Road authorities, fruit growers and contractors need to mow steep banks, ditches and orchard rows where a ride-on machine can roll over and a person with a brush cutter tires and slips. They need a remote-controlled tracked flail mower with an 800 mm cut, steered by someone who stands clear on firm ground.

It cuts tall wet grass and light scrub among hidden stones, in dust, chaff and rain, often far from mains power. Thrown stones must be held back. The cutting height is set from the remote control, and the cutting head must ride over bumps without digging in. Worn blades are changed in the field with the rotor in place. If the operator presses stop, or the radio signal is lost, travel and cutting must both end. The machine goes to work on a small trailer and passes through narrow gates and under low branches.

| Target | Limit |
|---|---|
| Production | 300 a year |
| Cutting width | 800 mm |
| Cutting height, on level ground | 40 mm or less, up to 180 mm or more |
| Slope, in any direction | 40° |
| Travel speed, level ground | at least 3.5 km/h |
| Work at full cutting load between stops for energy | at least 1.5 h |
| Length × width, head in any position | at most 1,800 × 1,150 mm |
| Height, head in any position | at most 850 mm |
| Mass, ready to work | at most 450 kg |
| Ground clearance between the tracks | at least 90 mm |
| Radio range | at least 150 m |
| Rotor at rest after a stop command or signal loss | within 7 s |

---

## What a 40° bank asks

I plan with 350 kg. The groups then add up to more: chassis and box 78, tracks 88, head 88, engine 54, gearmotors 28, batteries and controls 32, the rest 30, so 398 kg. I size the drives for that.

- Climbing: 398 × 9.81 × sin 40° = 2,510 N. At the track cords' radius of 103.6 mm on the sprocket, that is 130 N m per side.
- Standing across the bank: the tracks' outer edges lie 434 mm from the middle, so the centre of gravity must stay below 434 / tan 40° = 517 mm. The crankshaft lies at 342 mm, and the batteries stand on the floor.
- Facing downhill, head raised: I estimate the head's 88 kg to lie 300 mm ahead of the front idlers and 380 mm up, and the other 310 kg 450 mm behind them and 285 mm up. Together that is (310 × 450 − 88 × 300) / 398 = 284 mm behind and (310 × 285 + 88 × 380) / 398 = 306 mm up, so the machine tips at arctan (284 / 306) = 43°. On 40° this leaves 9.81 × (cos 40° × 284 / 306 − sin 40°) = 0.7 m/s² for braking, while the motors' brakes can bite with (2 × 240 / 0.1036 − 2,510) / 398 = 5 m/s².
- Cutting: I allow about 8 kW for 800 mm of wet growth.

## Where the energy comes from, and how it reaches the flails

| Choice | Alternative | Why it loses |
|---|---|---|
| 8.6 kW diesel for the rotor, electric tracks | All battery | 8.6 kW × 1.5 h = 12.9 kWh. That is 34 lead batteries of 384 Wh and 9.3 kg, or 316 kg. Lithium at 150 Wh/kg weighs 86 kg and needs mains power |
| Electric tracks | Hydrostatic tracks | Needs pumps, hoses and servos; a motor controller takes the radio's signal directly |
| Two belt stages with a countershaft on the lift axis | One belt from engine to rotor | The engine's belts run 182 mm off the middle, so one belt would enter the chamber that the flails sweep |
| Idler pressed by an actuator through a spring | Actuator directly on the idler | A self-locking rod stands still while the belts stretch, and the grip is lost |

The countershaft carries the drive out past the right track. Because it lies on the lift axis, raising the head changes neither belt's length. Twin V-belts run 1:1; a toothed belt on 36 and 48 teeth then gives 3,600 × 36/48 = 2,700 rpm. With tips at 155 mm radius, they move at 44 m/s.

## A rotor that leaves no strip and stays in balance

Sixteen flail stations stand 49 mm apart. Each has a straight blade between two bent ones, which reach 32.5 mm to either side, so neighbours overlap by 16 mm. The swath is 2 × (367.5 + 32.5) = 800 mm. The stations form two opposite helices of one full turn, so forces and couples cancel.

Every flail bolt has its head toward the middle and draws out that way, clear of the side plates. A curtain of 28 chains closes the front, under a slotted push guard.

Chains at the rear would swing into the flails in reverse, just 49 mm away. There the hood's wall reaches down to the ends of the skids, and an 8 mm rubber flap hangs 40 mm below it, to 47 mm above the skids' soles. The wall's edge lies 204 mm from the rotor's axis, so even bent straight at the flails, the flap ends 204 − 40 − 155 = 9 mm short of them. Bent back with the head down, it ends 24 mm short of the tracks.

## Lifting the head, and letting it float

The 4 kN screw actuator has its shortest lever, 116 mm, with the head down: 465 N m. The head asks at most 88 × 9.81 × 0.30 = 259 N m, taking its mass at the rotor. The screw is self-locking. Whoever changes blades reaches under the raised head, though, so a second pivot pin props it there. The pin is kept low in the pivot towers, under its own nut. With the head fully raised, it is pushed from the left through the towers' front holes, and the two lift levers and two lift arms are let down onto it, 50 mm from the pivot. It then carries 259 / 0.05 = 5,180 N, which keeps it from sliding out. Even with all of that on the levers, the 25 mm pin sees 32 × 2,590 × 84 / (π × 25³) = 142 MPa in bending. Lowering must stop there, and the pin must be back in its low holes before work. Otherwise the actuator crosses the lift pin's 24 mm slot in 3 s and then adds 4,000 × 0.168 / 0.05 = 13,400 N. That makes up to 142 × 18,600 / 5,180 = 510 MPa, which can bend the pin. A cut-off that ends lowering at the prop must prevent this; it isn't in the model yet.

A rigid link would press the skids into every rise. The lift pin therefore sits in a slot with 24 mm of travel, 136 mm above the pivot. The rotor, 281 mm ahead, can ride up 24 × 281/136 = 50 mm. Whether that keeps the head from digging in is to be tested.

## Clutch and brake on one arm

Pushed out, the rod compresses a spring to about 355 N and presses the idler into the slack run. The spring follows 17 mm of belt stretch. Drawn back, the same arm lays a lined leaf on the countershaft's pulley: about 290 N × 0.4 × 66 mm = 7.7 N m. A keeper under the engine pulley makes slack belts bow out of its grooves.

## Track drives

Each 2 kW motor gives 6.4 N m at 3,000 rpm. A 30:1 worm reducer at about 73 % efficiency makes that 140 N m, with 200 N m at peak. The 25 mm drive shaft sees 16 × 200,000 / (π × 25³) = 65 MPa in torsion at peak, before bending and the notches of the keyseats; its fatigue with these, and under the brake's higher torque, has to be worked out. Its far end runs in a flange bearing on the outer track plate, so the sprocket doesn't overhang. The motor's 8 N m brake holds 240 N m through the gears, before friction.

The 10 mm inner plate carries the track unit. The 4 mm outer plate ties the axle ends together.

## Pieces for 300 machines a year

| Family | Material | Process | What it asks of the shape |
|---|---|---|---|
| Chassis and bay tubes | S235 | Sawn | Straight lengths, square or mitred ends |
| Floor, towers, head, outer track plates | S235, 2–10 mm | Laser, some folded | Flat outlines, bend radius of one thickness |
| Inner track plates, flail lugs | S355 | Laser | Flat outlines |
| Rear box, trays, belt guards | DC01, mostly 2 mm | Laser, folded | Open corners |
| Rotor drum and hubs | S355 | Sawn; turned | Hubs reamed in line after welding |
| Shafts and axles | C45 | Turned, keyseats milled | Bright bar sizes |
| Sprockets | Ductile iron | Sand-cast | 1.5° draft, parting in the web |
| Wheel dishes, 4,800 a year | DC01 | Drawn | One shape for all wheels, which pays for the tool |
| Blades | 42CrMo4 | Laser, some bent, ground, hardened | Both edges bevelled, so they can be turned round |
| Brake leaf | Spring steel | Laser | Flat |
| Rear flap, battery mats | EPDM rubber | Cut from sheet | Flat outlines |

Engine, gearmotors, actuators, tracks, belts, pulleys, bearings, batteries and electrics are bought, except for the relay board.

## Power, leads and stopping

Two 12 V, 32 Ah batteries give 24 V, and a 75 A alternator charges them. A third battery starts the engine. The controls sit on a shelf in the steel rear box, with a filter fan blowing in and the aerial outside. Leads pass through grommets and clips inside the side panels. The lift and clutch actuators swing, so their leads end in free loops.

The stop loop drops the main contactor, which cuts the tracks, and shuts off the fuel. The "clutch out" relay is fed separately, so the rotor can still be drawn onto its brake. Loss of the radio signal is wired to do all of this too, which a trial must confirm. The box and the engine's cooling must also be tested in rain and chaff.

## Assembly and service

1. Weld and coat the chassis; put the prop pin in its towers; fit the clutch, engine and generator from above.
2. Fit gearmotors, sprockets, wheels and outer plates, then lever on the tracks and tension them at the front axles.
3. Strap in the batteries; add the rear box, lift actuator and side frames.
4. Build the head complete, hang it on one pivot pin, pin the actuator, and lay on the clutch belts and guards.
5. Close the box.

The countershaft bearings slide 11 mm to fit the toothed belt and 5 mm to tighten it.

## Check against the brief

| Target | Verdict |
|---|---|
| 300 a year | Not shown: the processes suit the number, but the hours per machine have to be worked out |
| Cut 800 mm | Met, 800 mm over the blades |
| Cutting height | Met, 27 to 206 mm at the flail tips, set by the lift actuator from the remote control |
| 40° slope | Missed facing downhill with the head raised: the machine stands up to 43°, but its brakes can tip it on 40°. Parts must move to the rear, since ballast would use up the spare torque; how far, and how gently the brakes must bite, has to be worked out. Torque: 130 of 140 N m, which leaves about 6 % of the load on the ground for rolling resistance. That isn't shown to be enough: the resistance on wet grass must be measured, and the motors made stronger if it is higher. Grip, engine oil supply and stability: to be tested |
| 3.5 km/h | Met: 100 rpm × 11 × 59 mm = 3.9 km/h at rated motor speed |
| 1.5 h | To be tested: roughly 5 l of fuel at 2.9 l/h gives 1.7 h, but on long steep climbs the batteries can run down sooner |
| Length × width | Met, 1,615 × 1,012 mm at the worst head position |
| Height | Met, 751 mm with the head fully raised |
| Mass | Met by estimate, 398 kg |
| Ground clearance | Missed beside the tracks: 56 mm under the inner track plates, which stand 1 mm inside the tracks' edges, and 72 mm under the collars on the front axles' inner ends. Under the cross tubes it is 108 mm. Will the buyer accept this in a 43 mm strip beside each track? If not, the inner plates must move 1 mm outward, to stand wholly over the tracks, the wheels need 90 − 72 = 18 mm more radius, and the head must reach 27 + 18 − 40 = 5 mm further down. The tipping and climbing sums must then be redone for the taller, heavier machine |
| Radio range | Receiver rated 200 m; to be tested |
| Rotor stop in 7 s | 54 mm of rod travel at 30 mm/s = 1.8 s, plus about 4 s of braking; to be tested, also with a wet lining |
| Thrown stones | To be tested, toward the front and the rear, and with it whether wet cuttings still leave under the rear flap |

These weak spots stay open:

- On a 40° climb the motors want 2 × 95 A. The controller holds the batteries to 120 A by slowing down. The alternator gives 75 A, so the other 45 A would empty 32 Ah in about 40 minutes at best. At full charge it also takes at least 2.1 of the engine's 8.6 kW, which leaves less than 6.5 kW for the cut, short of the 8 kW I allow. The engine must be stronger, or climbing slower still, and the batteries' charge over 1.5 h of climbs and descents has to be worked out.
- The tracks stand 34 mm outside the cut on each side and press down a strip of uncut grass. If the buyer can't accept that, the tracks must stand closer together.
- The machine is 48 kg above my planning mass.

The model below still lacks the cure for tipping downhill, the cut-off for lowering, the cure for the short cutting power and the greater ground clearance. The first three must be in it, and the buyer's answer on the last known, before the machine is released.

design.py (build123d, millimetres) builds the pieces and their assembly, and ends with product, the parts list, where each made piece names the folder of its shop programs. Its other words: bodies: what moves as one, the first standing still; joins: how the copies of a body hold; joints: a tree, each at 0 in the pose drawn; stops: copies that meet at the end of a range; loops: pins that close a linkage; couples: gears, screws, belts and cables; followers: pushed along until they touch; rolls: how it runs on the floor; springs: their two ends; cables: drawn only; order: each copy with the way it comes from, and how far; show: about six seconds of the product at work; along: threaded on before the wire is fixed; bends: pressed aside as the other moves; limbs: a latch, tab or flap that bends as part of its piece; yearly: how many are made in a year; spec: the ratings, loads, sizes and flows of such a product; drives: what moves each axis; tools: tool points with their payload. Part 1 of 5:

FILE: design.py
"""Remote-controlled tracked flail mower, 800 mm cut. It drives toward -y; +x is its left side; y = 0 at the front idlers."""

import functools
import math

from build123d import *


SIDES = (1, -1)  # left, right
SHEET, HOOD_T, PLATE, HEAVY = 2, 3, 6, 10  # stock thicknesses
CLEAR = {3: 3.4, 4: 4.5, 6: 6.6, 8: 9, 10: 11, 12: 13.5, 16: 17}  # clearance holes
PITCH = {3: 0.5, 4: 0.7, 6: 1, 8: 1.25, 10: 1.5, 12: 1.75, 16: 2, 22: 1}
SLIP = 0.04  # off a shaft that slides into a hub or a bearing insert
KEY_W, KEY_H, KEY_SINK, KEYWAY_RISE = 8, 7, 4, 3.3  # DIN 6885 A

# Tracks
TRACK_X, TRACK_W, TRACK_LINKS = 359, 150, 37
BAND_T, CORD, TREAD_H = 12, 8.6, 14  # the cords lie CORD from the inner face
TREAD_HALF = [(20, 0), (22, 20), (11, 28), (9, 38), (19, 44), (19, 52), (8, 58), (6, 74)]  # along, across
HORN_W, HORN_H, HORN_BASE, HORN_TIP = 46, 16, 32, 18  # drive lugs inside the band
WHEEL_R, WHEEL_Z, WHEEL_YS = 64, 90, (0, 264, 521, 791)
DISH_T, DISH_DEPTH, DISH_BEND, DISH_GAP = 3, 35, 7, 26
HUB_D, HUB_COLLAR_D, HUB_HALF, HUB_BORE = 56, 62, 58, 40
BALL_BORE, BALL_OD, BALL_W, BALL_RING_D = 20, 47, 14, 28.6  # 6204
PLATE_GAP, AXLE_HALF, AXLE_D, AXLE_THREAD = 66, 104, 25, 16  # from the middle of the track
INNER_T, AXLE_INNER = 10, 110  # the inner plate carries the whole track unit
SPACER_D = 27
OUTER_T, LIP_LEG, LIP_END = 4, 10, 480
PLATE_NOSE, PLATE_TAIL, PLATE_FOOT, PEAK_R = (-31, 124), (812, 150), 56, 62
SLOT_END = 40
WINDOWS = [(162, 133, 40, 50), (471, 156, 100, 50), (656, 133, 40, 50)]  # y, z, width, height
STAY_AT = (496, 238)
COLLAR_D, COLLAR_T, FRONT_AXLE_EXTRA = 36, 20, 8
TENSION_Y, TENSION_OFF, TENSION_L, LUG_W, LUG_H = 96, 15, 140, 26, 28
SPROCKET_AT, SPROCKET_R, SPROCKET_TEETH = (646, 270), 95, 11
SPROCKET_W, TOOTH_W, TOOTH_EDGE, ROOT_R, RIM_R = HORN_W + 2, 20, 5, 75, 68  # the teeth bear on the whole width of the lugs
SPROCKET_WEBS, CAST_FILLET, DRAFT = (12, 22), 4, 1.5  # the web at the rim and at the hub, which feeds it
SPROCKET_HUB_D, SPROCKET_HUB_X = 50, 323
DRIVE_D, DRIVE_COLLAR_D, DRIVE_END_X = 25, 30, 423
REDUCER_X, REDUCER_HALF, SLEEVE_HALF, WORM_OFF, WORM_RATIO = 175, 53, 56, 63, 30  # NMRV063
REDUCER_SPIGOT_D, REDUCER_PCD, MOTOR_FACE, MOTOR_FLANGE, MOTOR_BOLTS = 80, 95, 95, 120, 98
MOTOR_L, MOTOR_BRAKE_L, MOTOR_GLAND = 200, 40, 180
ADAPTER_D, ADAPTER_BORE, ADAPTER_SPIGOT_D, ADAPTER_SPIGOT = 114, 60, 68, 4
DRIVE_KEYS = [(REDUCER_X, 80), (357, 56)]  # middle, length
INNER_X, OUTER_X = TRACK_X - PLATE_GAP - INNER_T, TRACK_X + PLATE_GAP
DRIVE_START_X = REDUCER_X - SLEEVE_HALF + 1

# Four-bolt flange bearings: flange, bolt square, flange thickness, housing height, boss, ring, height, ring length, bolt hole
UCF = {20: (86, 64, 11, 25, 60, 30, 33, 31, 12), 25: (95, 70, 13, 27, 68, 35, 36, 34, 12), 30: (108, 83, 13, 31, 78, 42, 40, 38, 12)}

# Chassis
FLOOR_Z, FLOOR_T, FLOOR_HALF, FLOOR_FRONT, FLOOR_REAR = 172, 4, 276, -115, 960
TUBE, TUBE_WALL, TRACK_TUBE_H, TRACK_TUBE_WALL = 40, 2.5, 60, 3
TRACK_TUBE_YS = (WINDOWS[0][0], WINDOWS[2][0])
RAIL_X, TOWER_RAIL_X, END_TUBE_HALF = 190, 88, 272
SHORT_RAIL = TRACK_TUBE_YS[0] - FLOOR_FRONT - 1.5 * TUBE
LONG_RAIL = TRACK_TUBE_YS[1] - TRACK_TUBE_YS[0] - TUBE
DRAIN = (-10, 330, 90, 140)  # x, y, width, length: reaches the oil plug
FRAME_Z = FLOOR_Z - FLOOR_T

# Head: u runs to the rear and w up from the rotor's axis when the head is level
ROTOR_AT, HEAD_TILT, LIFT_RANGE = (-375, 346), 30, (-3, 32)
HEAD_HALF, CHEEK_T = 410, 5
HOOD = [(-190, 84), (-81, 192), (78, 192), (130, 136), (190, 136), (190, -75)]
FLAP_W, FLAP_T, FLAP_EDGE, FLAP_FOOT = -60, 8, 15, 55  # height of its bolts, thickness, reach above and below them: too short for flails and tracks
FLAP_XS = [95 * k for k in range(-4, 5)]
CHEEK_NOSE = [(-232, 84), (-240, 76), (-240, 42)]
FOOT_AT, FOOT_R, FOOT_ARC = (9, 18), 176, (203, 328)
SKID_W, SKID_T, SKID_X = 25, 4, 404
ROTOR_SLOT_W, ROTOR_SLOT_DROP = 50, 101
SPARE_HOLES = [(-148, 83), (-127, 105), (-87, 145), (-65, 166), (114, 119)]
GUARD_BOLTS, LIP_BOLT, COVER_BOLT = [(-23, 169), (23, 169)], (-225, 55), (70, 87)  # the last along and across the belt cover
SHIELD_HALF, SHIELD_DROP, SHIELD_HOLE = 56, 97, 44
LIP_FRONT, LIP_TOP, LIP_FOOT, LIP_REAR, EAR_R = -281, 90, 57, -192, 15
CHAINS, CHAIN_PITCH, CHAIN_W, CHAIN_LINKS = 28, 28.4, 71, 5
LINK_WIRE, LINK_R, LINK_PITCH = 5, 6.8, 30  # swung straight back, a chain ends 8 short of the flails
CHAIN_WASHER = (6.4, 17, 3)
PANEL_U, PANEL_HALF, PANEL_WS = -155, 428, (217, 363)
PANEL_SLOT, PANEL_PITCH, PANEL_GRID = (62, 10), (103, 31), (8, 4)
BAR_D, BAR_WALL, BAR_WS, BAR_HALF, BAR_BEND, BAR_END_U = 25, 2, (217, 358), 484, 60, 27
BAR_U = PANEL_U + SHEET + BAR_D / 2
UPRIGHT = [(-30, 153, 14), (46, 153, 10), (-51, 320, 4), (-119, 320, 4), (-119, 350), (PANEL_U + SHEET, 350), (PANEL_U + SHEET, 225), (-119, 225), (-119, 254, 4), (-94, 254, 4)]
PIVOT, ARM_ROOT, ARM_R, ARM_X = (281, 104), (30, 130), 40, 42
LEVER_PIN, LEVER_R, LEVER_TOE, LEVER_X = (75, 240), 24, 15, 14
FLOAT = 24  # slot for the lift pin: on its skids the head rides 50 up over a rise
PIVOT_TUBE_D, PIVOT_TUBE_HALF = 50, 95
BUSH_D, BUSH_L, BUSH_FLANGE_D, BUSH_FLANGE, PIVOT_D = 32, 25, 42, 2.5, 25
TOWER_X, TOWER_R, TOWER_BASE = 98, 34, (-112, 10)
PROP_HOLE, PROP_R, PROP_REST = (-59, -42), 22, (-5, -90)  # from the pivot: where a second pivot pin props the raised head, and where it is kept
ANCHOR, ANCHOR_R, ANCHOR_BASE, CLEVIS_D = (109, 401), 20, (15, 150), 12
CLEVIS_GRIP = 2 * (LEVER_X + HEAVY)
SHAFT_ARM_XS, SHAFT_ARM_PAD, SHAFT_ARM_ROOT = (-225, -404), 57, (0, 134)  # the outer arm closes the back of the belt cover
TAKE_UP = (-11, 5)  # travel of the countershaft to fit and to tighten its belt, by ISO 155
SHAFT_GUARD_XS, SHAFT_GUARD_R = (-354, -270), 24

# Rotor
DRUM_D, DRUM_WALL, DRUM_HALF = 89, 5, 394
ROTOR_D, ROTOR_SHAFT_XS = 30, (-508, 457)
ROTOR_HUB_IN, ROTOR_HUB_RIM, ROTOR_HUB_BOSS_D, ROTOR_HUB_OUT, ROTOR_HUB_L = 12, 3, 50, 9, 56
SLEEVE_D = 38
FLAIL_PITCH, FLAIL_R, FLAIL_L, FLAIL_W, FLAIL_T = 49, 70, 85, 40, 5
FLAIL_COUNT, FLAIL_START, FLAIL_STEP = 16, 200, 45  # two opposite helices of one turn each: no free force or couple
FLAIL_ANGLES = [(FLAIL_START + FLAIL_STEP * (k // 2) + 180 * (k % 2)) % 360 for k in range(FLAIL_COUNT)]  # forward from straight down
FLAIL_SPLAY, FLAIL_LEG, FLAIL_BEND, FLAIL_PLAY, BEVEL, BEVEL_LAND = 40, 34, 12, 0.3, 35, 1
FLAIL_BUSH_D, FLAIL_HOLE, FLAIL_GAP, LUG_R, LUG_BASE = 18, 19, 16.4, 19, 28
ROTOR_KEYS = [(-378, 45), (-482, 36)]  # middle, length

# Belts, section B: the pitch line lies 3.5 under the belt's back
BELT_BACK, BELT_H, BELT_PITCH_W, GROOVE_ANGLE, GROOVE_DEPTH, GROOVE_PITCH, GROOVE_EDGE = 3.5, 11, 14, 38, 11, 19, 12.5
PULLEY_D, GENERATOR_PULLEY_D, GENERATOR_BELT_W = 125, 75, 11  # the generator's belt is of the narrower section AVX13
TOOTH_PITCH, SMALL_TEETH, ROTOR_TEETH, TOOTHED_W, TOOTHED_T, TOOTHED_CORD = 8, 36, 48, 30, 2.6, 0.7  # HTD 8M
FIRST_STAGE_X, SECOND_STAGE_X, COUNTER_D, COUNTER_XS = -182, -482, 25, (-508, -158)
COUNTER_KEYS = [(SECOND_STAGE_X, 36), (FIRST_STAGE_X, 36)]
COVER_RS, COVER_DEPTH, COVER_T, COVER_EYE_D, COVER_DRAIN = (78, 56), 100, 1.5, 26, 24
COVER_VENTS, VENT_R, VENT_W, VENT_ANGLE = (62, 92, 122), 42, 8, 36
TAB_T, TAB_W = 3, 30
GENERATOR_AT, GENERATOR_X, GENERATOR_EAR, GENERATOR_PLATE_W, GENERATOR_SWING = (518, 268), -116, 76, 84, (80, 95)

# Clutch: the push rod presses the idler into the slack run through a spring, or draws it back and lays the brake on the countershaft's pulley
CLUTCH_AT, CLUTCH_ANCHOR, CLUTCH_R = (55, 210), (425, 340), 20
IDLER_ARM, TRUNNION_ARM = (160, 28), (130, 88)  # length, angle
CLUTCH_RANGE, BRAKE_ON = (-15, 7), -10  # 0 with new belts; the idler follows them as they stretch by 17
IDLER_D, IDLER_W, IDLER_FLANGE, IDLER_HUB_L = 125, 48, 6, 52
CLUTCH_POST_X, CLUTCH_LEVER_X, CLUTCH_X, PUSH_ROD_X = -256, -247, -219, -230
CLUTCH_PIVOT_D, CLUTCH_SHOULDER, CLUTCH_PLAY, CLUTCH_HUB_D, CLUTCH_HUB_L = 16, 100, 0.25, 28, 89
CLUTCH_BUSH = (CLUTCH_PIVOT_D, 20, 20, 24, 2)  # bore, outside, length, flange, its thickness
TRUNNION_D, SPRING_ROD_L, SPRING_TRAVEL, SPRING_WASHER = 20, 160, (-20, 10), (13, 37, 3)
SPRING_D, SPRING_WIRE, SPRING_COILS, SPRING_FREE, SPRING_FITTED = 32, 3.5, 13, 145, 75  # 355 N: 310 N in the slack run, 230 N with stretched belts
SEAT_NOSE, SEAT_NOSE_D, SEAT_FLANGE, SEAT_BORE = 15, 18, 3, 12.5
TRUNNION_FLAT, TRUNNION_FLAT_W = 2, 20  # for the nose of the spring's seat
LEAF_W, LEAF_T, LEAF_SEAT, BRAKE_PAD, BRAKE_PAD_T = 44, 2.5, 30, 32, 8  # bent 11 back, the leaf presses with 290 N: 7.7 N m stop the rotor in 4 s
KEEPER_X, KEEPER_W, KEEPER_GAP, KEEPER_FOOT = -206, 48, 6, 36

# Guards of the first belt stage: v runs along the upper run from the countershaft; their roof keeps the slack belts straight
GUARD_XS, GUARD_NOSE_X, GUARD_NOSE = (-254, -146), -213, (40, 32)  # the roof between its skirts; the nose: angle, length
FRONT_GUARD_VS, REAR_GUARD_VS, GUARD_SKIRT = (-26, 95, 300), (275, 480, 560, 650), 90  # start, steps of the skirts, end
GUARD_LAP_SCREW, POST_SCREW_ZS, TOWER_SCREW_ZS = (-230, 287), (335, 362), (376, 400)

# Engine
ENGINE_AT, ENGINE_FOOT, MOUNT_D, MOUNT_H = (330, 342), 15, 60, 20
ENGINE_FEET = [(x, y) for x in (-90, 70) for y in (-127, 127)]
ENGINE_SHIFT = 4  # each way, in the slots of the floor: takes up what the idler can't
CRANK_H = ENGINE_AT[1] - FLOOR_Z - MOUNT_H
CLEANER_AT, CLEANER_ZS = (238, 43), (155, 275, 326, 352)  # foot, bowl, lid, top
CAP_AT, TANK_TOP, TANK_CLAMP_OFF = (-10, -148), 316, 53
MUFFLER_AT, MUFFLER_R, MUFFLER_XS = (185, 232), 52, (-160, 112)
TAIL_PIPE_XS, TAIL_PIPE_D = (-200, -296), 30  # it blows through the hole of the right side panel

# Engine bay: a frame of square tube under a skin on each side
BAY = [(-10, 273), (10, 622), (165, 703), (438, 703), (610, 612), (638, 462)]
BAY_TUBE, BAY_WALL, SKIN_X = 30, 2, 352
SKIN_SLOT, SKIN_SLOTS, SKIN_SLOT_STEP, SKIN_ROWS = (85, 9), [(214, 607), (339, 605)], (-3, -35.5), 4
SKIN_HOLE, SKIN_HOLE_D = (461, 583), 58
POST_AT, POST_FOOT, POST_BOLT_Y, OUTRIGGER_YS = (250, 10), (44, 82), -35, (-14, 28)
STANDOFF_AT, STANDOFF_D = (604, 560), 20

# Rear box
BOX_HALF, BOX_TOP, BOX_YS, BOX_SHOULDER = 252, 615, (480, 882), 30
BOX_NOTCH, BOX_FOOT_X, BOX_FOOT_YS, BOX_TOE = 122, 265, (552, 800), 520
BOX_SLOT, BOX_SLOT_Y, BOX_SLOT_ZS = (85, 9), 794, (533, 493, 453)
BULKHEAD_Y, SHELF_Z, SHELF_REAR, BULKHEAD_LIP, MOTOR_HOLE = 625, 417, 930, 56, 124
LID_SKIRT, LID_SIDE_SCREWS = 38, [(765, 592), (868, 592)]
LID_TOP_SCREWS = [(0, 668), (-222, 862), (222, 862)]
TAIL_Y, TAIL_KNEE, TAIL_LIP_Y, TAIL_LIP_HALF, TAIL_SCREWS = 936, 579, 848, 238, [(-200, 950), (200, 950)]
STOP_X, KEY_X, PANEL_HOLE = -30, -135, 22.3
SOCKET_X, AERIAL_X = 170, -205
FAN_AT, FAN_HOLE, FAN_FRAME, FAN_DEPTH, FAN_SCREW_PITCH = (52, 496), 114, 144, 32, 130
CLIP_AT, CLIP_RING = (537, 362), (12, 26)  # its ring: from the wall, above the screw
THROTTLE_AT, THROTTLE_ZS, THROTTLE_W, THROTTLE_REACH, THROTTLE_T, KNOB_Z = (-291, 821), (490, 600), 40, 58, 5, 668
THROTTLE_BOLT_ZS, THROTTLE_L, GUIDE_D, GUIDE_L, ADJUSTER_L = (515, 566), 130, 25, 20, 18
FLOOR_CLIPS = [(264, 250), (264, 420)]

# Batteries 6-EVF-32B, and the electrics on the shelf
BATTERY, MAT_T, STRAP_T, STRAP_W, TIE_OFF, TIE_L = (222, 93, 175), 8, 4, 30, 58, 210
TRAY_H, TRAY_PLAY, BATTERY_POLE = 26, 0.5, 92
BATTERIES = [(178, 55, 90), (116, 822, 0), (-116, 822, 0)]  # x, y, turn: the starter's, then the two for travel
MAT, MAT_R = (BATTERY[0] - 2, BATTERY[1] - 2), 5
STRAP_SHIFTS = (40, -20, 20)
CONTROLLER_AT, CONTROLLER_FEET = (0, 700), [(x, y) for x in (-92, 92) for y in (-5, 50)]
BREAKER_AT, CONTACTOR_AT, BLOCK_AT, RECEIVER_AT, FOOT_PITCH = (212, 870), (65, 870), (135, 870), (-215, 870), 100
BOARD_AT, BOARD, BOARD_T, BOARD_LIFT = (-80, 865), (170, 110), 1.6, 10
BOARD_HOLES = [(x, y) for x in (-80, 0, 80) for y in (-50, 50)]
PLUGS = {"supply": (70, -18), "lift": (44, -40), "starter": (22, -40), "fuel": (2, -40), "clutch": (-28, -40), "contactor": (70, 18), "stop": (50, 42), "key": (-55, 42), "radio": (-74, 16)}  # on the board
GROMMETS, GROMMET_HOLE, GROMMET_BORE = [(212, 788), (-70, 786)], 38, 30  # battery and control leads


# Sketches and places that many pieces share


def polar(r, angle, about=(0, 0)):
    return (about[0] + r * math.cos(math.radians(angle)), about[1] + r * math.sin(math.radians(angle)))


def heading(a, b):
    return math.degrees(math.atan2(b[1] - a[1], b[0] - a[0]))


def square(side):
    return [(x * side / 2, y * side / 2) for x in SIDES for y in SIDES]


def face_of(edges):
    face = Face(Wire(edges))
    return face if face.normal_at().Z > 0 else -face


def outline(corners):
    """A polygon; a corner (x, y, r) is rounded."""
    points, ends, edges = [Vector(*c[:2]) for c in corners], [], []
    for k, corner in enumerate(corners):
        here = points[k]
        back, on = (points[k - 1] - here).normalized(), (points[(k + 1) % len(points)] - here).normalized()
        half, r = math.radians(back.get_angle(on)) / 2, corner[2] if len(corner) > 2 else 0
        run = r / math.tan(half)
        ends.append((here + back * run, here + (back + on).normalized() * (r / math.sin(half) - r) if r else None, here + on * run))
    for (start, middle, end), following in zip(ends, ends[1:] + ends[:1]):
        if middle is not None:
            edges.append(Edge.make_three_point_arc(start, middle, end))
        if (following[0] - end).length > 1e-6:
            edges.append(Edge.make_line(end, following[0]))
    return face_of(edges)


def tangents(circles):
    """For each run of a string laid anticlockwise round circles (x, y, r), the angle of its outward normal."""
    return [heading(a, b) - 90 + math.degrees(math.asin((a[2] - b[2]) / math.dist(a[:2], b[:2]))) for a, b in zip(circles, circles[1:] + circles[:1])]


def wrap_edges(circles):
    normals, edges = tangents(circles), []
    for k, (x, y, r) in enumerate(circles):
        come, go, following = normals[k - 1], normals[k], circles[(k + 1) % len(circles)]
        if r:
            sweep_angle = (go - come) % 360 if r > 0 else -((come - go) % 360)
            edges.append(Edge.make_three_point_arc(*(polar(r, come + sweep_angle * f, (x, y)) for f in (0, 0.5, 1))))
        edges.append(Edge.make_line(polar(r, go, (x, y)), polar(following[2], go, following[:2])))
    return edges


def wrap(circles):
    """What a string laid anticlockwise round circles (x, y, r) encloses; r = 0 is a corner, and r < 0 presses in from outside."""
    return face_of(wrap_edges([(*c, 0)[:3] for c in circles]))


def mitres(points, depth):
    """The line that runs at depth to the right of a chain of points."""
    ways = [heading(a, b) for a, b in zip(points, points[1:])]
    turns = [(a, (b - a + 180) % 360 - 180) for a, b in zip(ways[:1] + ways, ways + ways[-1:])]
    return [polar(depth / math.cos(math.radians(turn / 2)), way + turn / 2 - 90, p) for p, (way, turn) in zip(points, turns)], [turn for _, turn in turns]


def strip(points, t):
    """The section of a sheet that is bent along points, with its metal to the right and an inner radius of one thickness."""
    inner, turns = mitres(points, t)
    near = [(*p, 0 if abs(turn) < 1e-6 else 2 * t if turn < 0 else t) for p, turn in zip(points, turns)]
    far = [(*p, 0 if abs(turn) < 1e-6 else t if turn < 0 else 2 * t) for p, turn in zip(inner, turns)]
    return outline(near + far[::-1])


def lathe(profile):
    """The half section of a round piece, from points (radius, z)."""
    return Plane.XZ * outline(profile)


def fold(sheet, a, b, angle, t, wall, r=None):
    """Bends a wall up (angle > 0) or down from the edge a to b of a sheet, to the left of that edge. wall: its length, or its corners along and away from the bend."""
    length, r = math.dist(a, b), r or t
    edge = sheet.location * Pos(*a) * Rot(0, 0, heading(a, b))
    centre = t + r if angle > 0 else -r
    hinge = Axis((0, 0, centre), (math.copysign(1, angle), 0, 0)).located(edge)
    revolve(edge * (Plane.XZ * outline([(0, 0), (length, 0), (length, t), (0, t)])), hinge, abs(angle))
    beyond = Plane(edge * Pos(0, 0, centre) * Rot(angle, 0, 0) * Pos(0, 0, -centre))
    corners = wall if isinstance(wall, list) else [(0, 0), (length, 0), (length, wall, 2), (0, wall, 2)]
    extrude(beyond * outline(corners), t, dir=beyond.z_dir)
    return beyond


def holes(points, d, plane=Plane.XY, depth=None):
    """Round holes through a plate that lies on plane; with depth, only so far to each side of it."""
    with Locations(*(plane.location * Pos(*p) for p in points)):
        Cylinder(d / 2, 2 * (depth or 4 * HEAVY), mode=Mode.SUBTRACT)


def block(xs, ys, zs, r=0, along=Axis.Z, mode=Mode.ADD):
    """A box between its limits, with its edges along one axis rounded (along=None: all of them)."""
    box = Solid.make_box(xs[1] - xs[0], ys[1] - ys[0], zs[1] - zs[0], Plane((xs[0], ys[0], zs[0])))
    add(box.fillet(r, box.edges().filter_by(along) if along else box.edges()) if r else box, mode=mode)


def rod(d, start, end, mode=Mode.ADD):
    """A cylinder from one point to another."""
    way = Vector(end) - Vector(start)
    add(Solid.make_cylinder(d / 2, way.length, Plane(start, z_dir=way)), mode=mode)


def keyway(bore, z0, z1):
    """The keyway of a hub, toward +x."""
    block((0, bore / 2 + KEYWAY_RISE), (-KEY_W / 2, KEY_W / 2), (z0, z1), mode=Mode.SUBTRACT)


def keyseats(d, keys):
    """Round-ended key seats (middle, length) in a shaft along z, toward +x."""
    for middle, length in keys:
        with BuildSketch(Plane.YZ.offset(d / 2 - KEY_SINK)) as seat:
            with Locations((0, middle)):
                SlotOverall(length, KEY_W, rotation=90)
        extrude(seat.sketch, KEY_H, mode=Mode.SUBTRACT)


def across(x, at=(0, 0), way=1, turn=0):
    """A place whose z runs across the machine; with way = 1 its x points to the rear and its y up."""
    return Location(Plane((x, *at), x_dir=(0, 1, 0), z_dir=(way, 0, 0))) * Rot(0, 0, turn)


def pair(x, t, at=(0, 0)):
    """The places of a flat plate on the left and on the right, its inner face x from the middle."""
    return [across(x, at), across(-x - t, at)]


def toward(point, way):
    return Location(Plane(point, z_dir=way))


HEAD = Pos(0, *ROTOR_AT) * Rot(-HEAD_TILT, 0, 0)


def on_head(u, w):
    """y and z of a point of the raised head."""
    return tuple((HEAD * Pos(0, u, w)).position)[1:]


PIVOT_AT, LEVER_AT = on_head(*PIVOT), on_head(*LEVER_PIN)
PROP_AT = tuple(a + b for a, b in zip(PIVOT_AT, PROP_REST))
COVER_L, COVER_TURN = math.hypot(*PIVOT), heading((0, 0), PIVOT)
COVER_BOLTS = [polar(s * COVER_BOLT[1], COVER_TURN + 90, polar(COVER_BOLT[0], COVER_TURN)) for s in SIDES]
CHEEK_X = HEAD_HALF + CHEEK_T
BOX_IN = BOX_HALF - SHEET
SLOPE = [(BOX_YS[1] + SHEET, BOX_TOP - SHEET), (TAIL_Y, TAIL_KNEE)]
CHAIN_XS = [(k - (CHAINS - 1) / 2) * CHAIN_PITCH for k in range(CHAINS)]
LINK_RUN = LINK_PITCH + LINK_WIRE - 2 * LINK_R
TOP_LINK = (LIP_FRONT - LINK_WIRE / 2, CHAIN_W - 1)  # the middle of its upper eye
CHAIN_HINGE = on_head(TOP_LINK[0], TOP_LINK[1] - LINK_RUN - LINK_R)
FLAIL_XS = [(k - (len(FLAIL_ANGLES) - 1) / 2) * FLAIL_PITCH for k in range(len(FLAIL_ANGLES))]
FLAIL_PINS = [polar(FLAIL_R, 270 - angle, ROTOR_AT) for angle in FLAIL_ANGLES]
FLAIL_FOLD = 180 - math.degrees(math.asin((DRUM_D + FLAIL_W + 0.1) / 2 / FLAIL_R))  # a blade lies on the drum so far from radial
FLAIL_HANG = [max(-FLAIL_FOLD, min(FLAIL_FOLD, (angle + 180) % 360 - 180)) for angle in FLAIL_ANGLES]
TIES = [polar(shift, turn, polar(side * TIE_OFF, turn + 90, (x, y))) for (x, y, turn), shift in zip(BATTERIES, STRAP_SHIFTS) for side in SIDES]
MOUNTS = [(x, ENGINE_AT[0] + y) for x, y in ENGINE_FEET]
BOX_FEET = [(s * BOX_FOOT_X, y) for s in SIDES for y in BOX_FOOT_YS]
POST_BOLTS = [(s * POST_AT[0], POST_BOLT_Y) for s in SIDES]
KEEPER_SCREWS = [(KEEPER_X - KEEPER_FOOT + 13, ENGINE_AT[0] + s * KEEPER_W / 4) for s in SIDES]
FLOOR_SCREWS = TIES + BOX_FEET + TAIL_SCREWS + FLOOR_CLIPS + KEEPER_SCREWS
FAN_SCREWS = [(FAN_AT[0] + x, FAN_AT[1] + z) for x, z in square(FAN_SCREW_PITCH)]
IDLER_AT, CLUTCH_PIN = polar(*IDLER_ARM, CLUTCH_AT), polar(*TRUNNION_ARM, CLUTCH_AT)
BELT_R = PULLEY_D / 2 + BELT_BACK
# Along the push rod, from its anchor: the trunnion, both ends of the spring, and the head of the spring's screw
LINK_L = math.dist(CLUTCH_ANCHOR, CLUTCH_PIN)
SPRING_ZS = [LINK_L - TRUNNION_D / 2 + TRUNNION_FLAT - SEAT_NOSE - SEAT_FLANGE - back for back in (SPRING_FITTED, 0)]
SPRING_HEAD_Z = LINK_L + TRUNNION_D / 2 - SPRING_TRAVEL[0]
PANEL_XS = (STOP_X, KEY_X, SOCKET_X, AERIAL_X)
REDUCER_BOLTS = [polar(REDUCER_PCD / 2, 45 + 90 * k) for k in range(4)]
PEAK_BOLTS = [polar(UCF[20][1] / math.sqrt(2), 90 * k, SPROCKET_AT) for k in range(4)]
UNIT_FEET = [(CONTROLLER_AT[0] + x, CONTROLLER_AT[1] + y) for x, y in CONTROLLER_FEET] + [(x, y + s * FOOT_PITCH / 2) for x, y in (BREAKER_AT, CONTACTOR_AT, BLOCK_AT, RECEIVER_AT) for s in SIDES]
BOARD_POSTS = [(BOARD_AT[0] + x, BOARD_AT[1] + y) for x, y in BOARD_HOLES]


# Standard parts

# across flats, head, nut, lock nut, flange, washer (bore, outside, thickness)
HEX = {6: (10, 4, 5.2, 7, 14.2, (6.4, 12, 1.6)), 8: (13, 5.3, 6.8, 9.2, 18, (8.4, 16, 1.6)), 10: (16, 6.4, 8.4, 11.4, 22, (10.5, 20, 2)),
       12: (18, 7.5, 10.8, 14.4, 26, (13, 24, 2.5)), 16: (24, 10, 14.8, 19.6, 34, (17, 30, 3))}
CLINCH = {4: (5.4, 7.9, 2), 6: (8.7, 11, 4)}  # hole, outside, height
CLINCH_HOLE, STANDOFF_HOLE = CLINCH[6][0], 4.2
WELD_NUT = (17, 8)  # M10: across flats, height
FLANGE_NUT = {6: (13, 7.5, 18.5, 2), 10: (16, 13, 26.5, 3)}  # across flats, height, flange, its thickness
POLE_H, POLE_TAP, FUSE_D, FUSE_H = 8, 10, 26, 24


def hexagon(flats, z0, z1):
    """A hexagon with chamfered corners."""
    r, drop = flats / math.sqrt(3), flats * 0.062
    with BuildPart() as part:
        with BuildSketch(Plane.XY.offset(z0)):
            RegularPolygon(r, 6)
        extrude(amount=z1 - z0)
        revolve(lathe([(0, z0), (flats / 2 - 0.05, z0), (r + 0.05, z0 + drop), (r + 0.05, z1 - drop), (flats / 2 - 0.05, z1), (0, z1)]), Axis.Z, mode=Mode.INTERSECT)
    return part.part


def shank(d, length, top=0):
    tip = min(0.6, 0.12 * d)
    revolve(lathe([(0, top), (0, -length), (d / 2 - tip, -length), (d / 2, tip - length), (d / 2, top)]), Axis.Z)


def make_bolt(d, length):
    with BuildPart() as part:
        add(hexagon(HEX[d][0], 0, HEX[d][1]))
        shank(d, length)
    return part.part


def make_flange_bolt(d, length):
    flats, flange = HEX[d][0], HEX[d][4]
    with BuildPart() as part:
        revolve(lathe([(0, 0), (flange / 2, 0), (flange / 2, 0.15 * d), (flats / 2 - 1, 0.3 * d), (0, 0.3 * d)]), Axis.Z)
        add(hexagon(flats, 0.1 * d, d))
        shank(d, length)
    return part.part


def make_nut(d, lock=False):
    flats, _, height, locked = HEX[d][:4]
    with BuildPart() as part:
        add(hexagon(flats, 0, height))
        if lock:
            revolve(lathe([(0, height), (0.47 * flats, height), (0.4 * flats, locked), (0, locked)]), Axis.Z)
        holes([(0, 0)], d)
    return part.part


def make_ring(bore, outside, t):
    with BuildPart() as part:
        revolve(lathe([(bore / 2, 0), (outside / 2, 0), (outside / 2, t), (bore / 2, t)]), Axis.Z)
    return part.part


def make_stud(d, length):
    with BuildPart() as part:
        shank(d, length)
    return part.part


def make_set_screw(length):
    with BuildPart() as part:
        shank(6, length)
        with BuildSketch():
            RegularPolygon(1.5, 6, major_radius=False)
        extrude(amount=-3, mode=Mode.SUBTRACT)
    return part.part


def make_pan_screw(d, length):
    head, height = {3: (5.6, 2.4), 4: (8, 3.1)}[d]
    with BuildPart() as part:
        revolve(lathe([(0, 0), (head / 2, 0), (head / 2, 0.45 * height), (0.3 * head, height), (0, height)]), Axis.Z)
        shank(d, length)
        with Locations((0, 0, height)):
            Box(d, 0.8, height, mode=Mode.SUBTRACT)
            Box(0.8, d, height, mode=Mode.SUBTRACT)
    return part.part


SHOULDER_THREAD, SHOULDER_TIP = 12, 18


def make_socket_screw(d, length):
    with BuildPart() as part:
        revolve(lathe([(0, 0), (0.75 * d, 0), (0.75 * d, 0.9 * d), (0.66 * d, d), (0, d)]), Axis.Z)
        shank(d, length)
        with BuildSketch(Plane.XY.offset(d)):
            RegularPolygon(5 * d / 12, 6, major_radius=False)
        extrude(amount=-0.55 * d, mode=Mode.SUBTRACT)
    return part.part


def make_clutch_pivot():
    """ISO 7379 shoulder screw."""
    with BuildPart() as part:
        rod(24, (0, 0, 0), (0, 0, 11))
        rod(CLUTCH_PIVOT_D - SLIP, (0, 0, 0), (0, 0, -CLUTCH_SHOULDER))
        shank(SHOULDER_THREAD, CLUTCH_SHOULDER + SHOULDER_TIP, -CLUTCH_SHOULDER)
        with BuildSketch(Plane.XY.offset(11)):
            RegularPolygon(4, 6, major_radius=False)
        extrude(amount=-6, mode=Mode.SUBTRACT)
    return part.part


def make_clinch_nut(d):
    hole, outside, height = CLINCH[d]
    with BuildPart() as part:
        revolve(lathe([(d / 2, -0.9), (hole / 2, -0.9), (hole / 2, 0), (outside / 2, 0), (outside / 2, height), (d / 2, height)]), Axis.Z)
    return part.part


def make_weld_nut(d, flats, height):
    # The weld pips, which melt away, and the pilot rim are left out
    with BuildPart() as part:
        with BuildSketch():
            RegularPolygon(flats / 2, 6, major_radius=False)
        extrude(amount=height)
        holes([(0, 0)], d)
    return part.part


def make_flange_weld_nut(d):
    with BuildPart() as part:
        add(make_weld_nut(d, *FLANGE_NUT[d][:2]))
        add(make_ring(d, *FLANGE_NUT[d][2:]))
    return part.part


def make_wing_nut():
    with BuildPart() as part:
        revolve(lathe([(0, 0), (6, 0), (4.8, 7.8), (0, 7.8)]), Axis.Z)
        for s in SIDES:
            extrude(Plane.XZ * outline([(s * 4, 2.8), (s * 5.5, 2.8), (s * 11.7, 7.8), (s * 15, 13.8), (s * 10.2, 15.6), (s * 4, 7.8)]), 1.2, both=True)
        holes([(0, 0)], 6)
    return part.part


def make_e_clip():
    with BuildPart() as part:
        with BuildSketch():
            Circle(9.3)
            Circle(4.5, mode=Mode.SUBTRACT)
            with Locations((6, 0)):
                Rectangle(12, 7.6, mode=Mode.SUBTRACT)
        extrude(amount=1.1)
    return part.part


def make_key(length):
    """Lies along z, from the floor of its seat toward +x."""
    with BuildPart() as part:
        with BuildSketch(Plane.YZ):
            SlotOverall(length, KEY_W, rotation=90)
        extrude(amount=KEY_H)
    return part.part


def make_ball_outer():
    with BuildPart() as part:
        revolve(lathe([(BALL_RING_D / 2 + 0.1, 0.3), (19.5, 0.3), (19.5, 0), (BALL_OD / 2, 0), (BALL_OD / 2, BALL_W), (19.5, BALL_W), (19.5, BALL_W - 0.3), (BALL_RING_D / 2 + 0.1, BALL_W - 0.3)]), Axis.Z)
    return part.part


def make_flange_housing(bore):
    flange, bolts, t, height, boss, ring, _, _, hole = UCF[bore]
    with BuildPart() as part:
        with BuildSketch():
            RectangleRounded(flange, flange, (flange - bolts) / 2)
        extrude(amount=t)
        fillet(part.edges().group_by(Axis.Z)[-1], 2.5)
        revolve(lathe([(0, t), (boss / 2 + 2, t), (boss / 2, height, 3), (0, height)]), Axis.Z)
        rod(7, (0, boss / 2 - 4, t + 5), (0, boss / 2 + 13, t + 11))  # grease nipple
        revolve(lathe([(0, 0), (ring / 2 + 4, 0), (ring / 2 + 4, 8), (boss / 2 - 9, 8), (boss / 2 - 9, height), (0, height)]), Axis.Z, mode=Mode.SUBTRACT)
        holes(square(bolts), hole)
    return part.part


def make_flange_insert(bore):
    _, _, _, height, boss, ring, top, length, _ = UCF[bore]
    with BuildPart() as part:
        revolve(lathe([(bore / 2, top - length), (ring / 2, top - length), (ring / 2, 8.05), (boss / 2 - 9.05, 8.05), (boss / 2 - 9.05, height - 1), (boss / 2 - 13, height - 1), (boss / 2 - 13, height - 4),
                       (ring / 2, height - 4), (ring / 2, top - 1), (ring / 2 - 1, top), (bore / 2, top)]), Axis.Z)
        rod(6, (0, 0, top - 4.5), (-ring, 0, top - 4.5), Mode.SUBTRACT)
    return part.part


def groove_half(depth, width):
    """Half the width of a V-belt at depth under its pitch line, where it has width."""
    return width / 2 - depth * math.tan(math.radians(GROOVE_ANGLE / 2))


def groove_zs(count):
    return [(k - (count - 1) / 2) * GROOVE_PITCH for k in range(count)]


def pulley_section(d, widths, bore):
    zs = groove_zs(len(widths))
    r, half = d / 2, zs[-1] + GROOVE_EDGE
    grooves = [(r - depth, z + s * groove_half(depth, width)) for z, width in zip(zs, widths) for depth, s in ((-BELT_BACK, -1), (GROOVE_DEPTH, -1), (GROOVE_DEPTH, 1), (-BELT_BACK, 1))]
    recess = [(25, half), (27, half - 6), (r - 19, half - 6), (r - 17, half)] if d > 100 else []
    return lathe([(bore / 2, -half), *((x, -z) for x, z in recess), (r + BELT_BACK, -half), *grooves, (r + BELT_BACK, half), *recess[::-1], (bore / 2, half)])


def make_pulley(widths, bore):
    screw = groove_zs(len(widths))[-1]
    with BuildPart() as part:
        revolve(pulley_section(PULLEY_D, widths, bore), Axis.Z)
        keyway(bore, -PULLEY_D, PULLEY_D)
        rod(6, (0, 0, screw), (-PULLEY_D, 0, screw), Mode.SUBTRACT)
    return part.part


def tip_radius(teeth):
    return teeth * TOOTH_PITCH / math.tau - TOOTHED_CORD


def make_toothed_pulley(teeth, bore, flanged):
    r, half = tip_radius(teeth), TOOTHED_W / 2 + 4
    with BuildPart() as part:
        Cylinder(r, 2 * half)
        with PolarLocations(r - 0.8, teeth):
            Cylinder(2.6, 2 * half, mode=Mode.SUBTRACT)
        rod(2 * bore, (0, 0, -half - 3), (0, 0, half + 3))
        for s in SIDES if flanged else ():
            rod(2 * r + 7, (0, 0, s * half), (0, 0, s * (half + 1.5)))
        holes([(0, 0)], bore)
        keyway(bore, -r, r)
        rod(6, (0, 0, 0), (-2 * r, 0, 0), Mode.SUBTRACT)
    return part.part


def make_toothed_belt():
    # Its teeth are left out
    def circles(off):
        return [(*ROTOR_AT, tip_radius(ROTOR_TEETH) + off), (*PIVOT_AT, tip_radius(SMALL_TEETH) + off)]

    with BuildPart() as part:
        extrude(wrap(circles(TOOTHED_T)) - wrap(circles(0)), TOOTHED_W / 2, both=True)
    return part.part


def make_belt(circles, width):
    with BuildPart() as part:
        for edge in wrap_edges(circles):
            start = Plane(edge.position_at(0), x_dir=edge.tangent_at(0).cross(Vector(0, 0, 1)), z_dir=-edge.tangent_at(0))
            section = start * outline([(-depth, s * groove_half(depth, width)) for depth, s in ((-BELT_BACK, -1), (-BELT_BACK, 1), (BELT_H - BELT_BACK, 1), (BELT_H - BELT_BACK, -1))])
            if edge.geom_type == GeomType.LINE:
                extrude(section, edge.length, dir=edge.tangent_at(0))
            else:
                revolve(section, Axis(edge.arc_center, (edge.position_at(0) - edge.arc_center).cross(edge.tangent_at(0))), math.degrees(edge.length / edge.radius))
    return part.part


def link(top, turn=0):
    """A chain link that hangs from the middle of its upper eye at z = top."""
    with BuildPart() as part:
        with BuildSketch(Plane.XY.offset(top)) as wire:
            with Locations(polar(LINK_R, turn), polar(LINK_R, turn + 180)):
                Circle(LINK_WIRE / 2)
        extrude(amount=-LINK_RUN)
        one = wire.sketch.faces()[0]
        normal = Vector(0, 0, 1).cross(one.center())
        revolve(one, Axis((0, 0, top), -normal), 180)
        revolve(Pos(0, 0, -LINK_RUN) * one, Axis((0, 0, top - LINK_RUN), normal), 180)
    return part.part


def make_top_link():
    with BuildPart() as part:
        add(link(0))
    return part.part


def make_chain():
    """The links that hang from the top one; the origin is the middle of the wire that they hang on."""
    return Compound([link(LINK_WIRE - LINK_R + 0.02 - k * (LINK_PITCH - 0.02), 90 * (k + 1)) for k in range(CHAIN_LINKS - 1)])


def track_circles(off):
    return [(WHEEL_YS[0], WHEEL_Z, WHEEL_R + off), (WHEEL_YS[-1], WHEEL_Z, WHEEL_R + off), (*SPROCKET_AT, SPROCKET_R + off)]


def make_track():
    cords = Wire(wrap_edges(track_circles(CORD)))
    first = cords.param_at_point(Vector(polar(SPROCKET_R + CORD, 2 * 360 / SPROCKET_TEETH, SPROCKET_AT)))
    stations = [(first + k / TRACK_LINKS) % 1 for k in range(TRACK_LINKS)]
    links = [Plane(cords.position_at(s), x_dir=cords.tangent_at(s), z_dir=cords.tangent_at(s).cross(Vector(0, 0, 1))) for s in stations]
    half = [(a, -b) for a, b in TREAD_HALF[:0:-1]] + TREAD_HALF
    tread = outline(half + [(-a, -b) for a, b in half])
    horn = Plane.XZ * outline([(-HORN_BASE / 2, 3 - CORD), (-HORN_TIP / 2, -CORD - HORN_H), (HORN_TIP / 2, -CORD - HORN_H), (HORN_BASE / 2, 3 - CORD)])
    with BuildPart() as part:
        extrude(wrap(track_circles(BAND_T)) - wrap(track_circles(0)), TRACK_W / 2, both=True)
        extrude([plane * horn for plane in links], HORN_W / 2, both=True, clean=False)
        extrude([plane.offset(-2) * tread for plane in links], BAND_T + TREAD_H - CORD + 1.9, clean=False)
        block((-1000, 1000), (-50, 0), (-TRACK_W, TRACK_W), mode=Mode.SUBTRACT)  # the tread is pressed flat on the ground
    return part.part


# Gearmotor: z is its output's axis, y points up; its teeth, bearings and seals are left out
REDUCER_TAP = 14


def make_gear_case():
    with BuildPart() as part:
        extrude(outline([(-72, -72, 30), (100, -72, 14), (100, 72, 14), (-72, 72, 30)]), REDUCER_HALF - 8, both=True)
        rod(ADAPTER_D, (0, 0, -REDUCER_HALF), (0, 0, REDUCER_HALF))
        rod(REDUCER_SPIGOT_D - SLIP, (0, 0, 0.5 - SLEEVE_HALF), (0, 0, SLEEVE_HALF - 0.5))
        revolve(Pos(WORM_OFF, 0) * outline([(0, 70), (34, 70), (44, MOTOR_FACE - 12), (0, MOTOR_FACE - 12)]), Axis((WORM_OFF, 0, 0), (0, 1, 0)))
        block((WORM_OFF - MOTOR_FLANGE / 2, WORM_OFF + MOTOR_FLANGE / 2), (MOTOR_FACE - 12, MOTOR_FACE), (-MOTOR_FLANGE / 2, MOTOR_FLANGE / 2), 10, Axis.Y)
        holes(square(MOTOR_BOLTS), 6, Plane((WORM_OFF, MOTOR_FACE, 0), x_dir=(1, 0, 0), z_dir=(0, 1, 0)), 12)
        rod(32.1, (WORM_OFF, MOTOR_FACE - 42, 0), (WORM_OFF, MOTOR_FACE, 0), Mode.SUBTRACT)
        rod(112, (0, 0, -18), (0, 0, 18), Mode.SUBTRACT)
        holes([(0, 0)], 40.1, depth=SLEEVE_HALF)
        rod(34, (WORM_OFF, -42, 0), (WORM_OFF, 42, 0), Mode.SUBTRACT)
        rod(20.1, (WORM_OFF, -62, 0), (WORM_OFF, MOTOR_FACE, 0), Mode.SUBTRACT)
        for s in SIDES:
            holes(REDUCER_BOLTS, 8, Plane.XY.offset(s * REDUCER_HALF), REDUCER_TAP)
    return part.part


def make_worm_wheel():
    with BuildPart() as part:
        revolve(lathe([(DRIVE_D / 2, -SLEEVE_HALF), (20, -SLEEVE_HALF), (20, -17.9), (26, -17.9), (26, -12), (49.5, -12), (49.5, 12), (26, 12), (26, 17.9), (20, 17.9), (20, SLEEVE_HALF), (DRIVE_D / 2, SLEEVE_HALF)]), Axis.Z)
        keyway(DRIVE_D, -SLEEVE_HALF, SLEEVE_HALF)
    return part.part


def make_worm():
    """The worm and the motor's pieces stand on the motor's flange, z up."""
    with BuildPart() as part:
        rod(20, (0, 0, -MOTOR_FACE - 60), (0, 0, -40))
        rod(32, (0, 0, -41.9), (0, 0, -1))
        rod(19, (0, 0, -38), (0, 0, 0), Mode.SUBTRACT)
        block((0, 12.3), (-3, 3), (-38, 0), mode=Mode.SUBTRACT)
        rod(26, (0, 0, -MOTOR_FACE - 41.9), (0, 0, -MOTOR_FACE + 41.9))
    return part.part


def make_motor_stator():
    with BuildPart() as part:
        block((-MOTOR_FLANGE / 2, MOTOR_FLANGE / 2), (-MOTOR_FLANGE / 2, MOTOR_FLANGE / 2), (0, 10), 10)
        revolve(lathe([(0, 10), (55, 10), (55, MOTOR_L, 5), (0, MOTOR_L)]), Axis.Z)
        rod(61, (0, 0, 20), (0, 0, MOTOR_L - 18), Mode.SUBTRACT)
        holes([(0, 0)], 20.1, depth=MOTOR_L)
        holes(square(MOTOR_BOLTS), CLEAR[6], depth=10)
        rod(30, (0, 48, MOTOR_GLAND), (0, 59, MOTOR_GLAND))  # cable gland
    return part.part


def make_motor_rotor():
    with BuildPart() as part:
        rod(20, (0, 0, -1), (0, 0, MOTOR_L + 30))
        rod(19 - SLIP, (0, 0, -36), (0, 0, 0))
        block((0, 12), (-3, 3), (-33, -4))  # its key
        rod(60, (0, 0, 30), (0, 0, MOTOR_L - 30))
    return part.part


def make_motor_brake():
    with BuildPart() as part:
        revolve(lathe([(10.05, MOTOR_L), (45, MOTOR_L), (45, MOTOR_L + MOTOR_BRAKE_L, 5), (0, MOTOR_L + MOTOR_BRAKE_L), (0, MOTOR_L + 31), (10.05, MOTOR_L + 31)]), Axis.Z)
    return part.part


# Screw actuators: z runs from the rear eye to the rod's end, the pins lie along x
# length as drawn, way in, way out, nose, tube, rod, motor, motor offset, motor end
LIFT_ROD = (math.dist(ANCHOR, LEVER_AT), 12, 88, 66, 42, 26, 72, 66, 220)
CLUTCH_ROD = (SPRING_ZS[0] - SPRING_WASHER[2] - HEX[12][2], 56, 4, 4, 30, 20, 34, 36, 150)
EYE_W, PUSH_ROD_TAP = 27, 24


def make_actuator_case(length, way_in, way_out, nose, tube, bar, motor, offset, motor_end):
    eye, pin = EYE_W, CLEVIS_D
    mouth, gears = length - way_in - nose, 3 * pin + 0.7 * motor
    with BuildPart() as part:
        extrude(Plane.YZ * wrap([(0, 0, pin + 2), (pin + 2, 3 * pin), (-pin - 2, 3 * pin)]), eye / 2, both=True)
        extrude(Plane.XY.offset(3 * pin) * wrap([(0, 0, tube / 2 + 3), (0, offset, motor / 2 + 2)]), gears - 3 * pin)
        rod(tube, (0, 0, gears), (0, 0, mouth))
        revolve(Pos(0, offset) * lathe([(0, gears), (motor / 2, gears), (motor / 2, motor_end - 8, 5), (motor / 5, motor_end - 8), (motor / 5, motor_end, 2), (0, motor_end)]), Axis((0, offset, 0), (0, 0, 1)))
        rod(tube - 6, (0, 0, mouth - 35 - way_out - way_in), (0, 0, mouth - 15), Mode.SUBTRACT)
        rod(bar + 0.1, (0, 0, mouth - 15), (0, 0, mouth), Mode.SUBTRACT)
        holes([(0, 0)], pin + 0.1, Plane.YZ, eye / 2)
    return part.part


def ram(length, way_in, way_out, nose, tube, bar, *_):
    nut = length - way_in - nose - 15 - way_out
    rod(tube - 6.1, (0, 0, nut - 20), (0, 0, nut))
    rod(bar, (0, 0, nut), (0, 0, length))


def make_lift_rod():
    length = LIFT_ROD[0]
    with BuildPart() as part:
        ram(*LIFT_ROD)
        rod(2 * CLEVIS_D + 8, (-EYE_W / 2, 0, length), (EYE_W / 2, 0, length))
        holes([(0, length)], CLEVIS_D + 0.1, Plane.YZ, EYE_W / 2)
    return part.part


def make_push_rod():
    with BuildPart() as part:
        ram(*CLUTCH_ROD)
        holes([(0, 0)], 12, Plane.XY.offset(CLUTCH_ROD[0]), PUSH_ROD_TAP)
    return part.part


def make_idler_hub():
    with BuildPart() as part:
        revolve(lathe([(5.1, 0), (12, 0), (12, 10), (20, 10), (20, 44), (12, 44), (12, IDLER_HUB_L), (5.1, IDLER_HUB_L)]), Axis.Z)
    return part.part


def make_idler_rim():
    """It stands on the arm like its hub, and runs in the middle of the belts."""
    r, edge = IDLER_D / 2, IDLER_W / 2
    half = [(r, edge - 4), (r + IDLER_FLANGE, edge - 2), (r + IDLER_FLANGE, edge), (r - 2, edge), (r - 2, 2), (24, 2), (24, 20), (12.1, 20), (12.1, 17.05), (20.05, 17.05)]
    with BuildPart() as part:
        revolve(Pos(0, 0, FIRST_STAGE_X - CLUTCH_X - HEAVY) * lathe(both_ends(half)), Axis.Z)
    return part.part


def make_generator_case():
    """Its face is at z = 0, its body toward +z."""
    with BuildPart() as part:
        extrude(wrap([(0, -GENERATOR_EAR, 13), (0, 0, 40), (0, GENERATOR_EAR, 13), (0, 0, 40)]), 14)
        revolve(lathe([(0, 0), (58, 0), (65, 12), (65, 110), (58, 114), (58, 150, 10), (0, 150)]), Axis.Z)
        with PolarLocations(65, 12, 15), Locations((0, 0, 40), (0, 0, 86)):
            Box(10, 9, 28, mode=Mode.SUBTRACT)  # cooling slots
        rod(17.1, (0, 0, 0), (0, 0, 128), Mode.SUBTRACT)
        rod(85, (0, 0, 24.9), (0, 0, 100.1), Mode.SUBTRACT)
        holes([(0, s * GENERATOR_EAR) for s in SIDES], 10, depth=14)
    return part.part


def make_generator_rotor():
    groove = FIRST_STAGE_X + 1.5 * GROOVE_PITCH - GENERATOR_X
    with BuildPart() as part:
        revolve(Pos(0, 0, groove) * pulley_section(GENERATOR_PULLEY_D, [GENERATOR_BELT_W], 0), Axis.Z)
        rod(17, (0, 0, groove), (0, 0, 126))
        rod(84, (0, 0, 25), (0, 0, 100))
    return part.part

# Diesel engine 192F: the origin lies on the crankshaft's axis, whose end points to -x


def make_engine_block():
    with BuildPart() as part:
        block((-115, 100), (-112, 112), (ENGINE_FOOT - CRANK_H, 95), 45, Axis.X)
        block((-110, 90), (-145, 145), (-CRANK_H, ENGINE_FOOT - CRANK_H), 15)
        rod(92, (-115, 0, 0), (-136, 0, 0))
        rod(116, (0, 20, 90), (0, 20, 240))
        for k in range(8):
            block((-76, 76), (-50, 92), (108 + 16 * k, 113 + 16 * k), 20)  # cooling fins
        block((-104, 96), (-50, 96), (236, 280), 14)  # cylinder head
        block((-140, -8), (-42, 32), (270, 308), 12, None)  # rocker cover
        rod(22, (-10, 56, 280), (-10, 56, 322))  # injector
        rod(38, (96, 10, 256), (116, 10, 256))  # inlet port
        extrude(Plane.YZ.offset(116) * wrap([(10, 222, 10), (10, 256, 25), (10, 290, 10), (10, 256, 25)]), 8)
        for x in (-100, 60):
            block((x, x + 24), (-100, -62), (70, 145))  # tank brackets
        block((-84, -66), (-190, -95), (70, 80))  # speed control plate
        rod(22, (-10, -100, -70), (-10, -128, -42))  # oil filler
        rod(170, (-80, 0, 0), (70, 0, 0), Mode.SUBTRACT)
        rod(92, (0, 20, 50), (0, 20, 236), Mode.SUBTRACT)
        rod(35.1, (-140, 0, 0), (100, 0, 0), Mode.SUBTRACT)
        holes(ENGINE_FEET, CLEAR[10], Plane.XY.offset(-CRANK_H), ENGINE_FOOT)
    return part.part


def make_crankshaft():
    """Along z, with the flywheel at its far end."""
    shoulder = FIRST_STAGE_X + 1.5 * GROOVE_PITCH + GROOVE_EDGE
    with BuildPart() as part:
        rod(DRIVE_D - SLIP, (0, 0, shoulder - 64), (0, 0, shoulder))
        rod(35, (0, 0, shoulder), (0, 0, 150))
        rod(130, (0, 0, -79.9), (0, 0, -45))
        rod(130, (0, 0, 35), (0, 0, 69.9))
        rod(260, (0, 0, 112), (0, 0, 170))
        keyseats(DRIVE_D, [(shoulder - 32, 45)])
    return part.part


def make_fan_shroud():
    with BuildPart() as part:
        revolve(outline([(100, 0), (100, 148), (215, 148, 16), (215, 122), (272, 114, 18), (272, 0)]), Axis.X)
        block((100, 172), (-50, 96), (100, 208), 14, Axis.Y)  # duct to the cylinder
        rod(284, (100, 0, 0), (200, 0, 0), Mode.SUBTRACT)
        rod(200, (200, 0, 0), (266, 0, 0), Mode.SUBTRACT)
        with Locations(Plane.YZ.offset(240)), PolarLocations(112, 30):
            Box(30, 9, 26, mode=Mode.SUBTRACT)  # air slots of the recoil starter
        for angle in (50, 140, 230, 320):
            rod(13, (210, *polar(131, angle)), (221, *polar(131, angle)))
    return part.part


def make_fuel_tank():
    with BuildPart() as part:
        block((-140, 132), (-190, -70), (145, TANK_TOP), 20, None)
        block((-150, 146), (-116, -54), (145, TANK_TOP + 8), 22, None)
    return part.part


def make_tank_cap():
    with BuildPart() as part:
        revolve(lathe([(0, 0), (26, 0), (26, 8), (36, 8), (35, 30, 5), (0, 32)]), Axis.Z)
        with PolarLocations(38, 12):
            Cylinder(5, 80, mode=Mode.SUBTRACT)
    return part.part


def make_tank_clamp():
    with BuildPart() as part:
        extrude(Plane.YZ * outline([(12, 0), (31, 0), (31, 28, 5), (18, 28, 5), (18, 5, 3), (12, 5)]), 13, both=True)
    return part.part
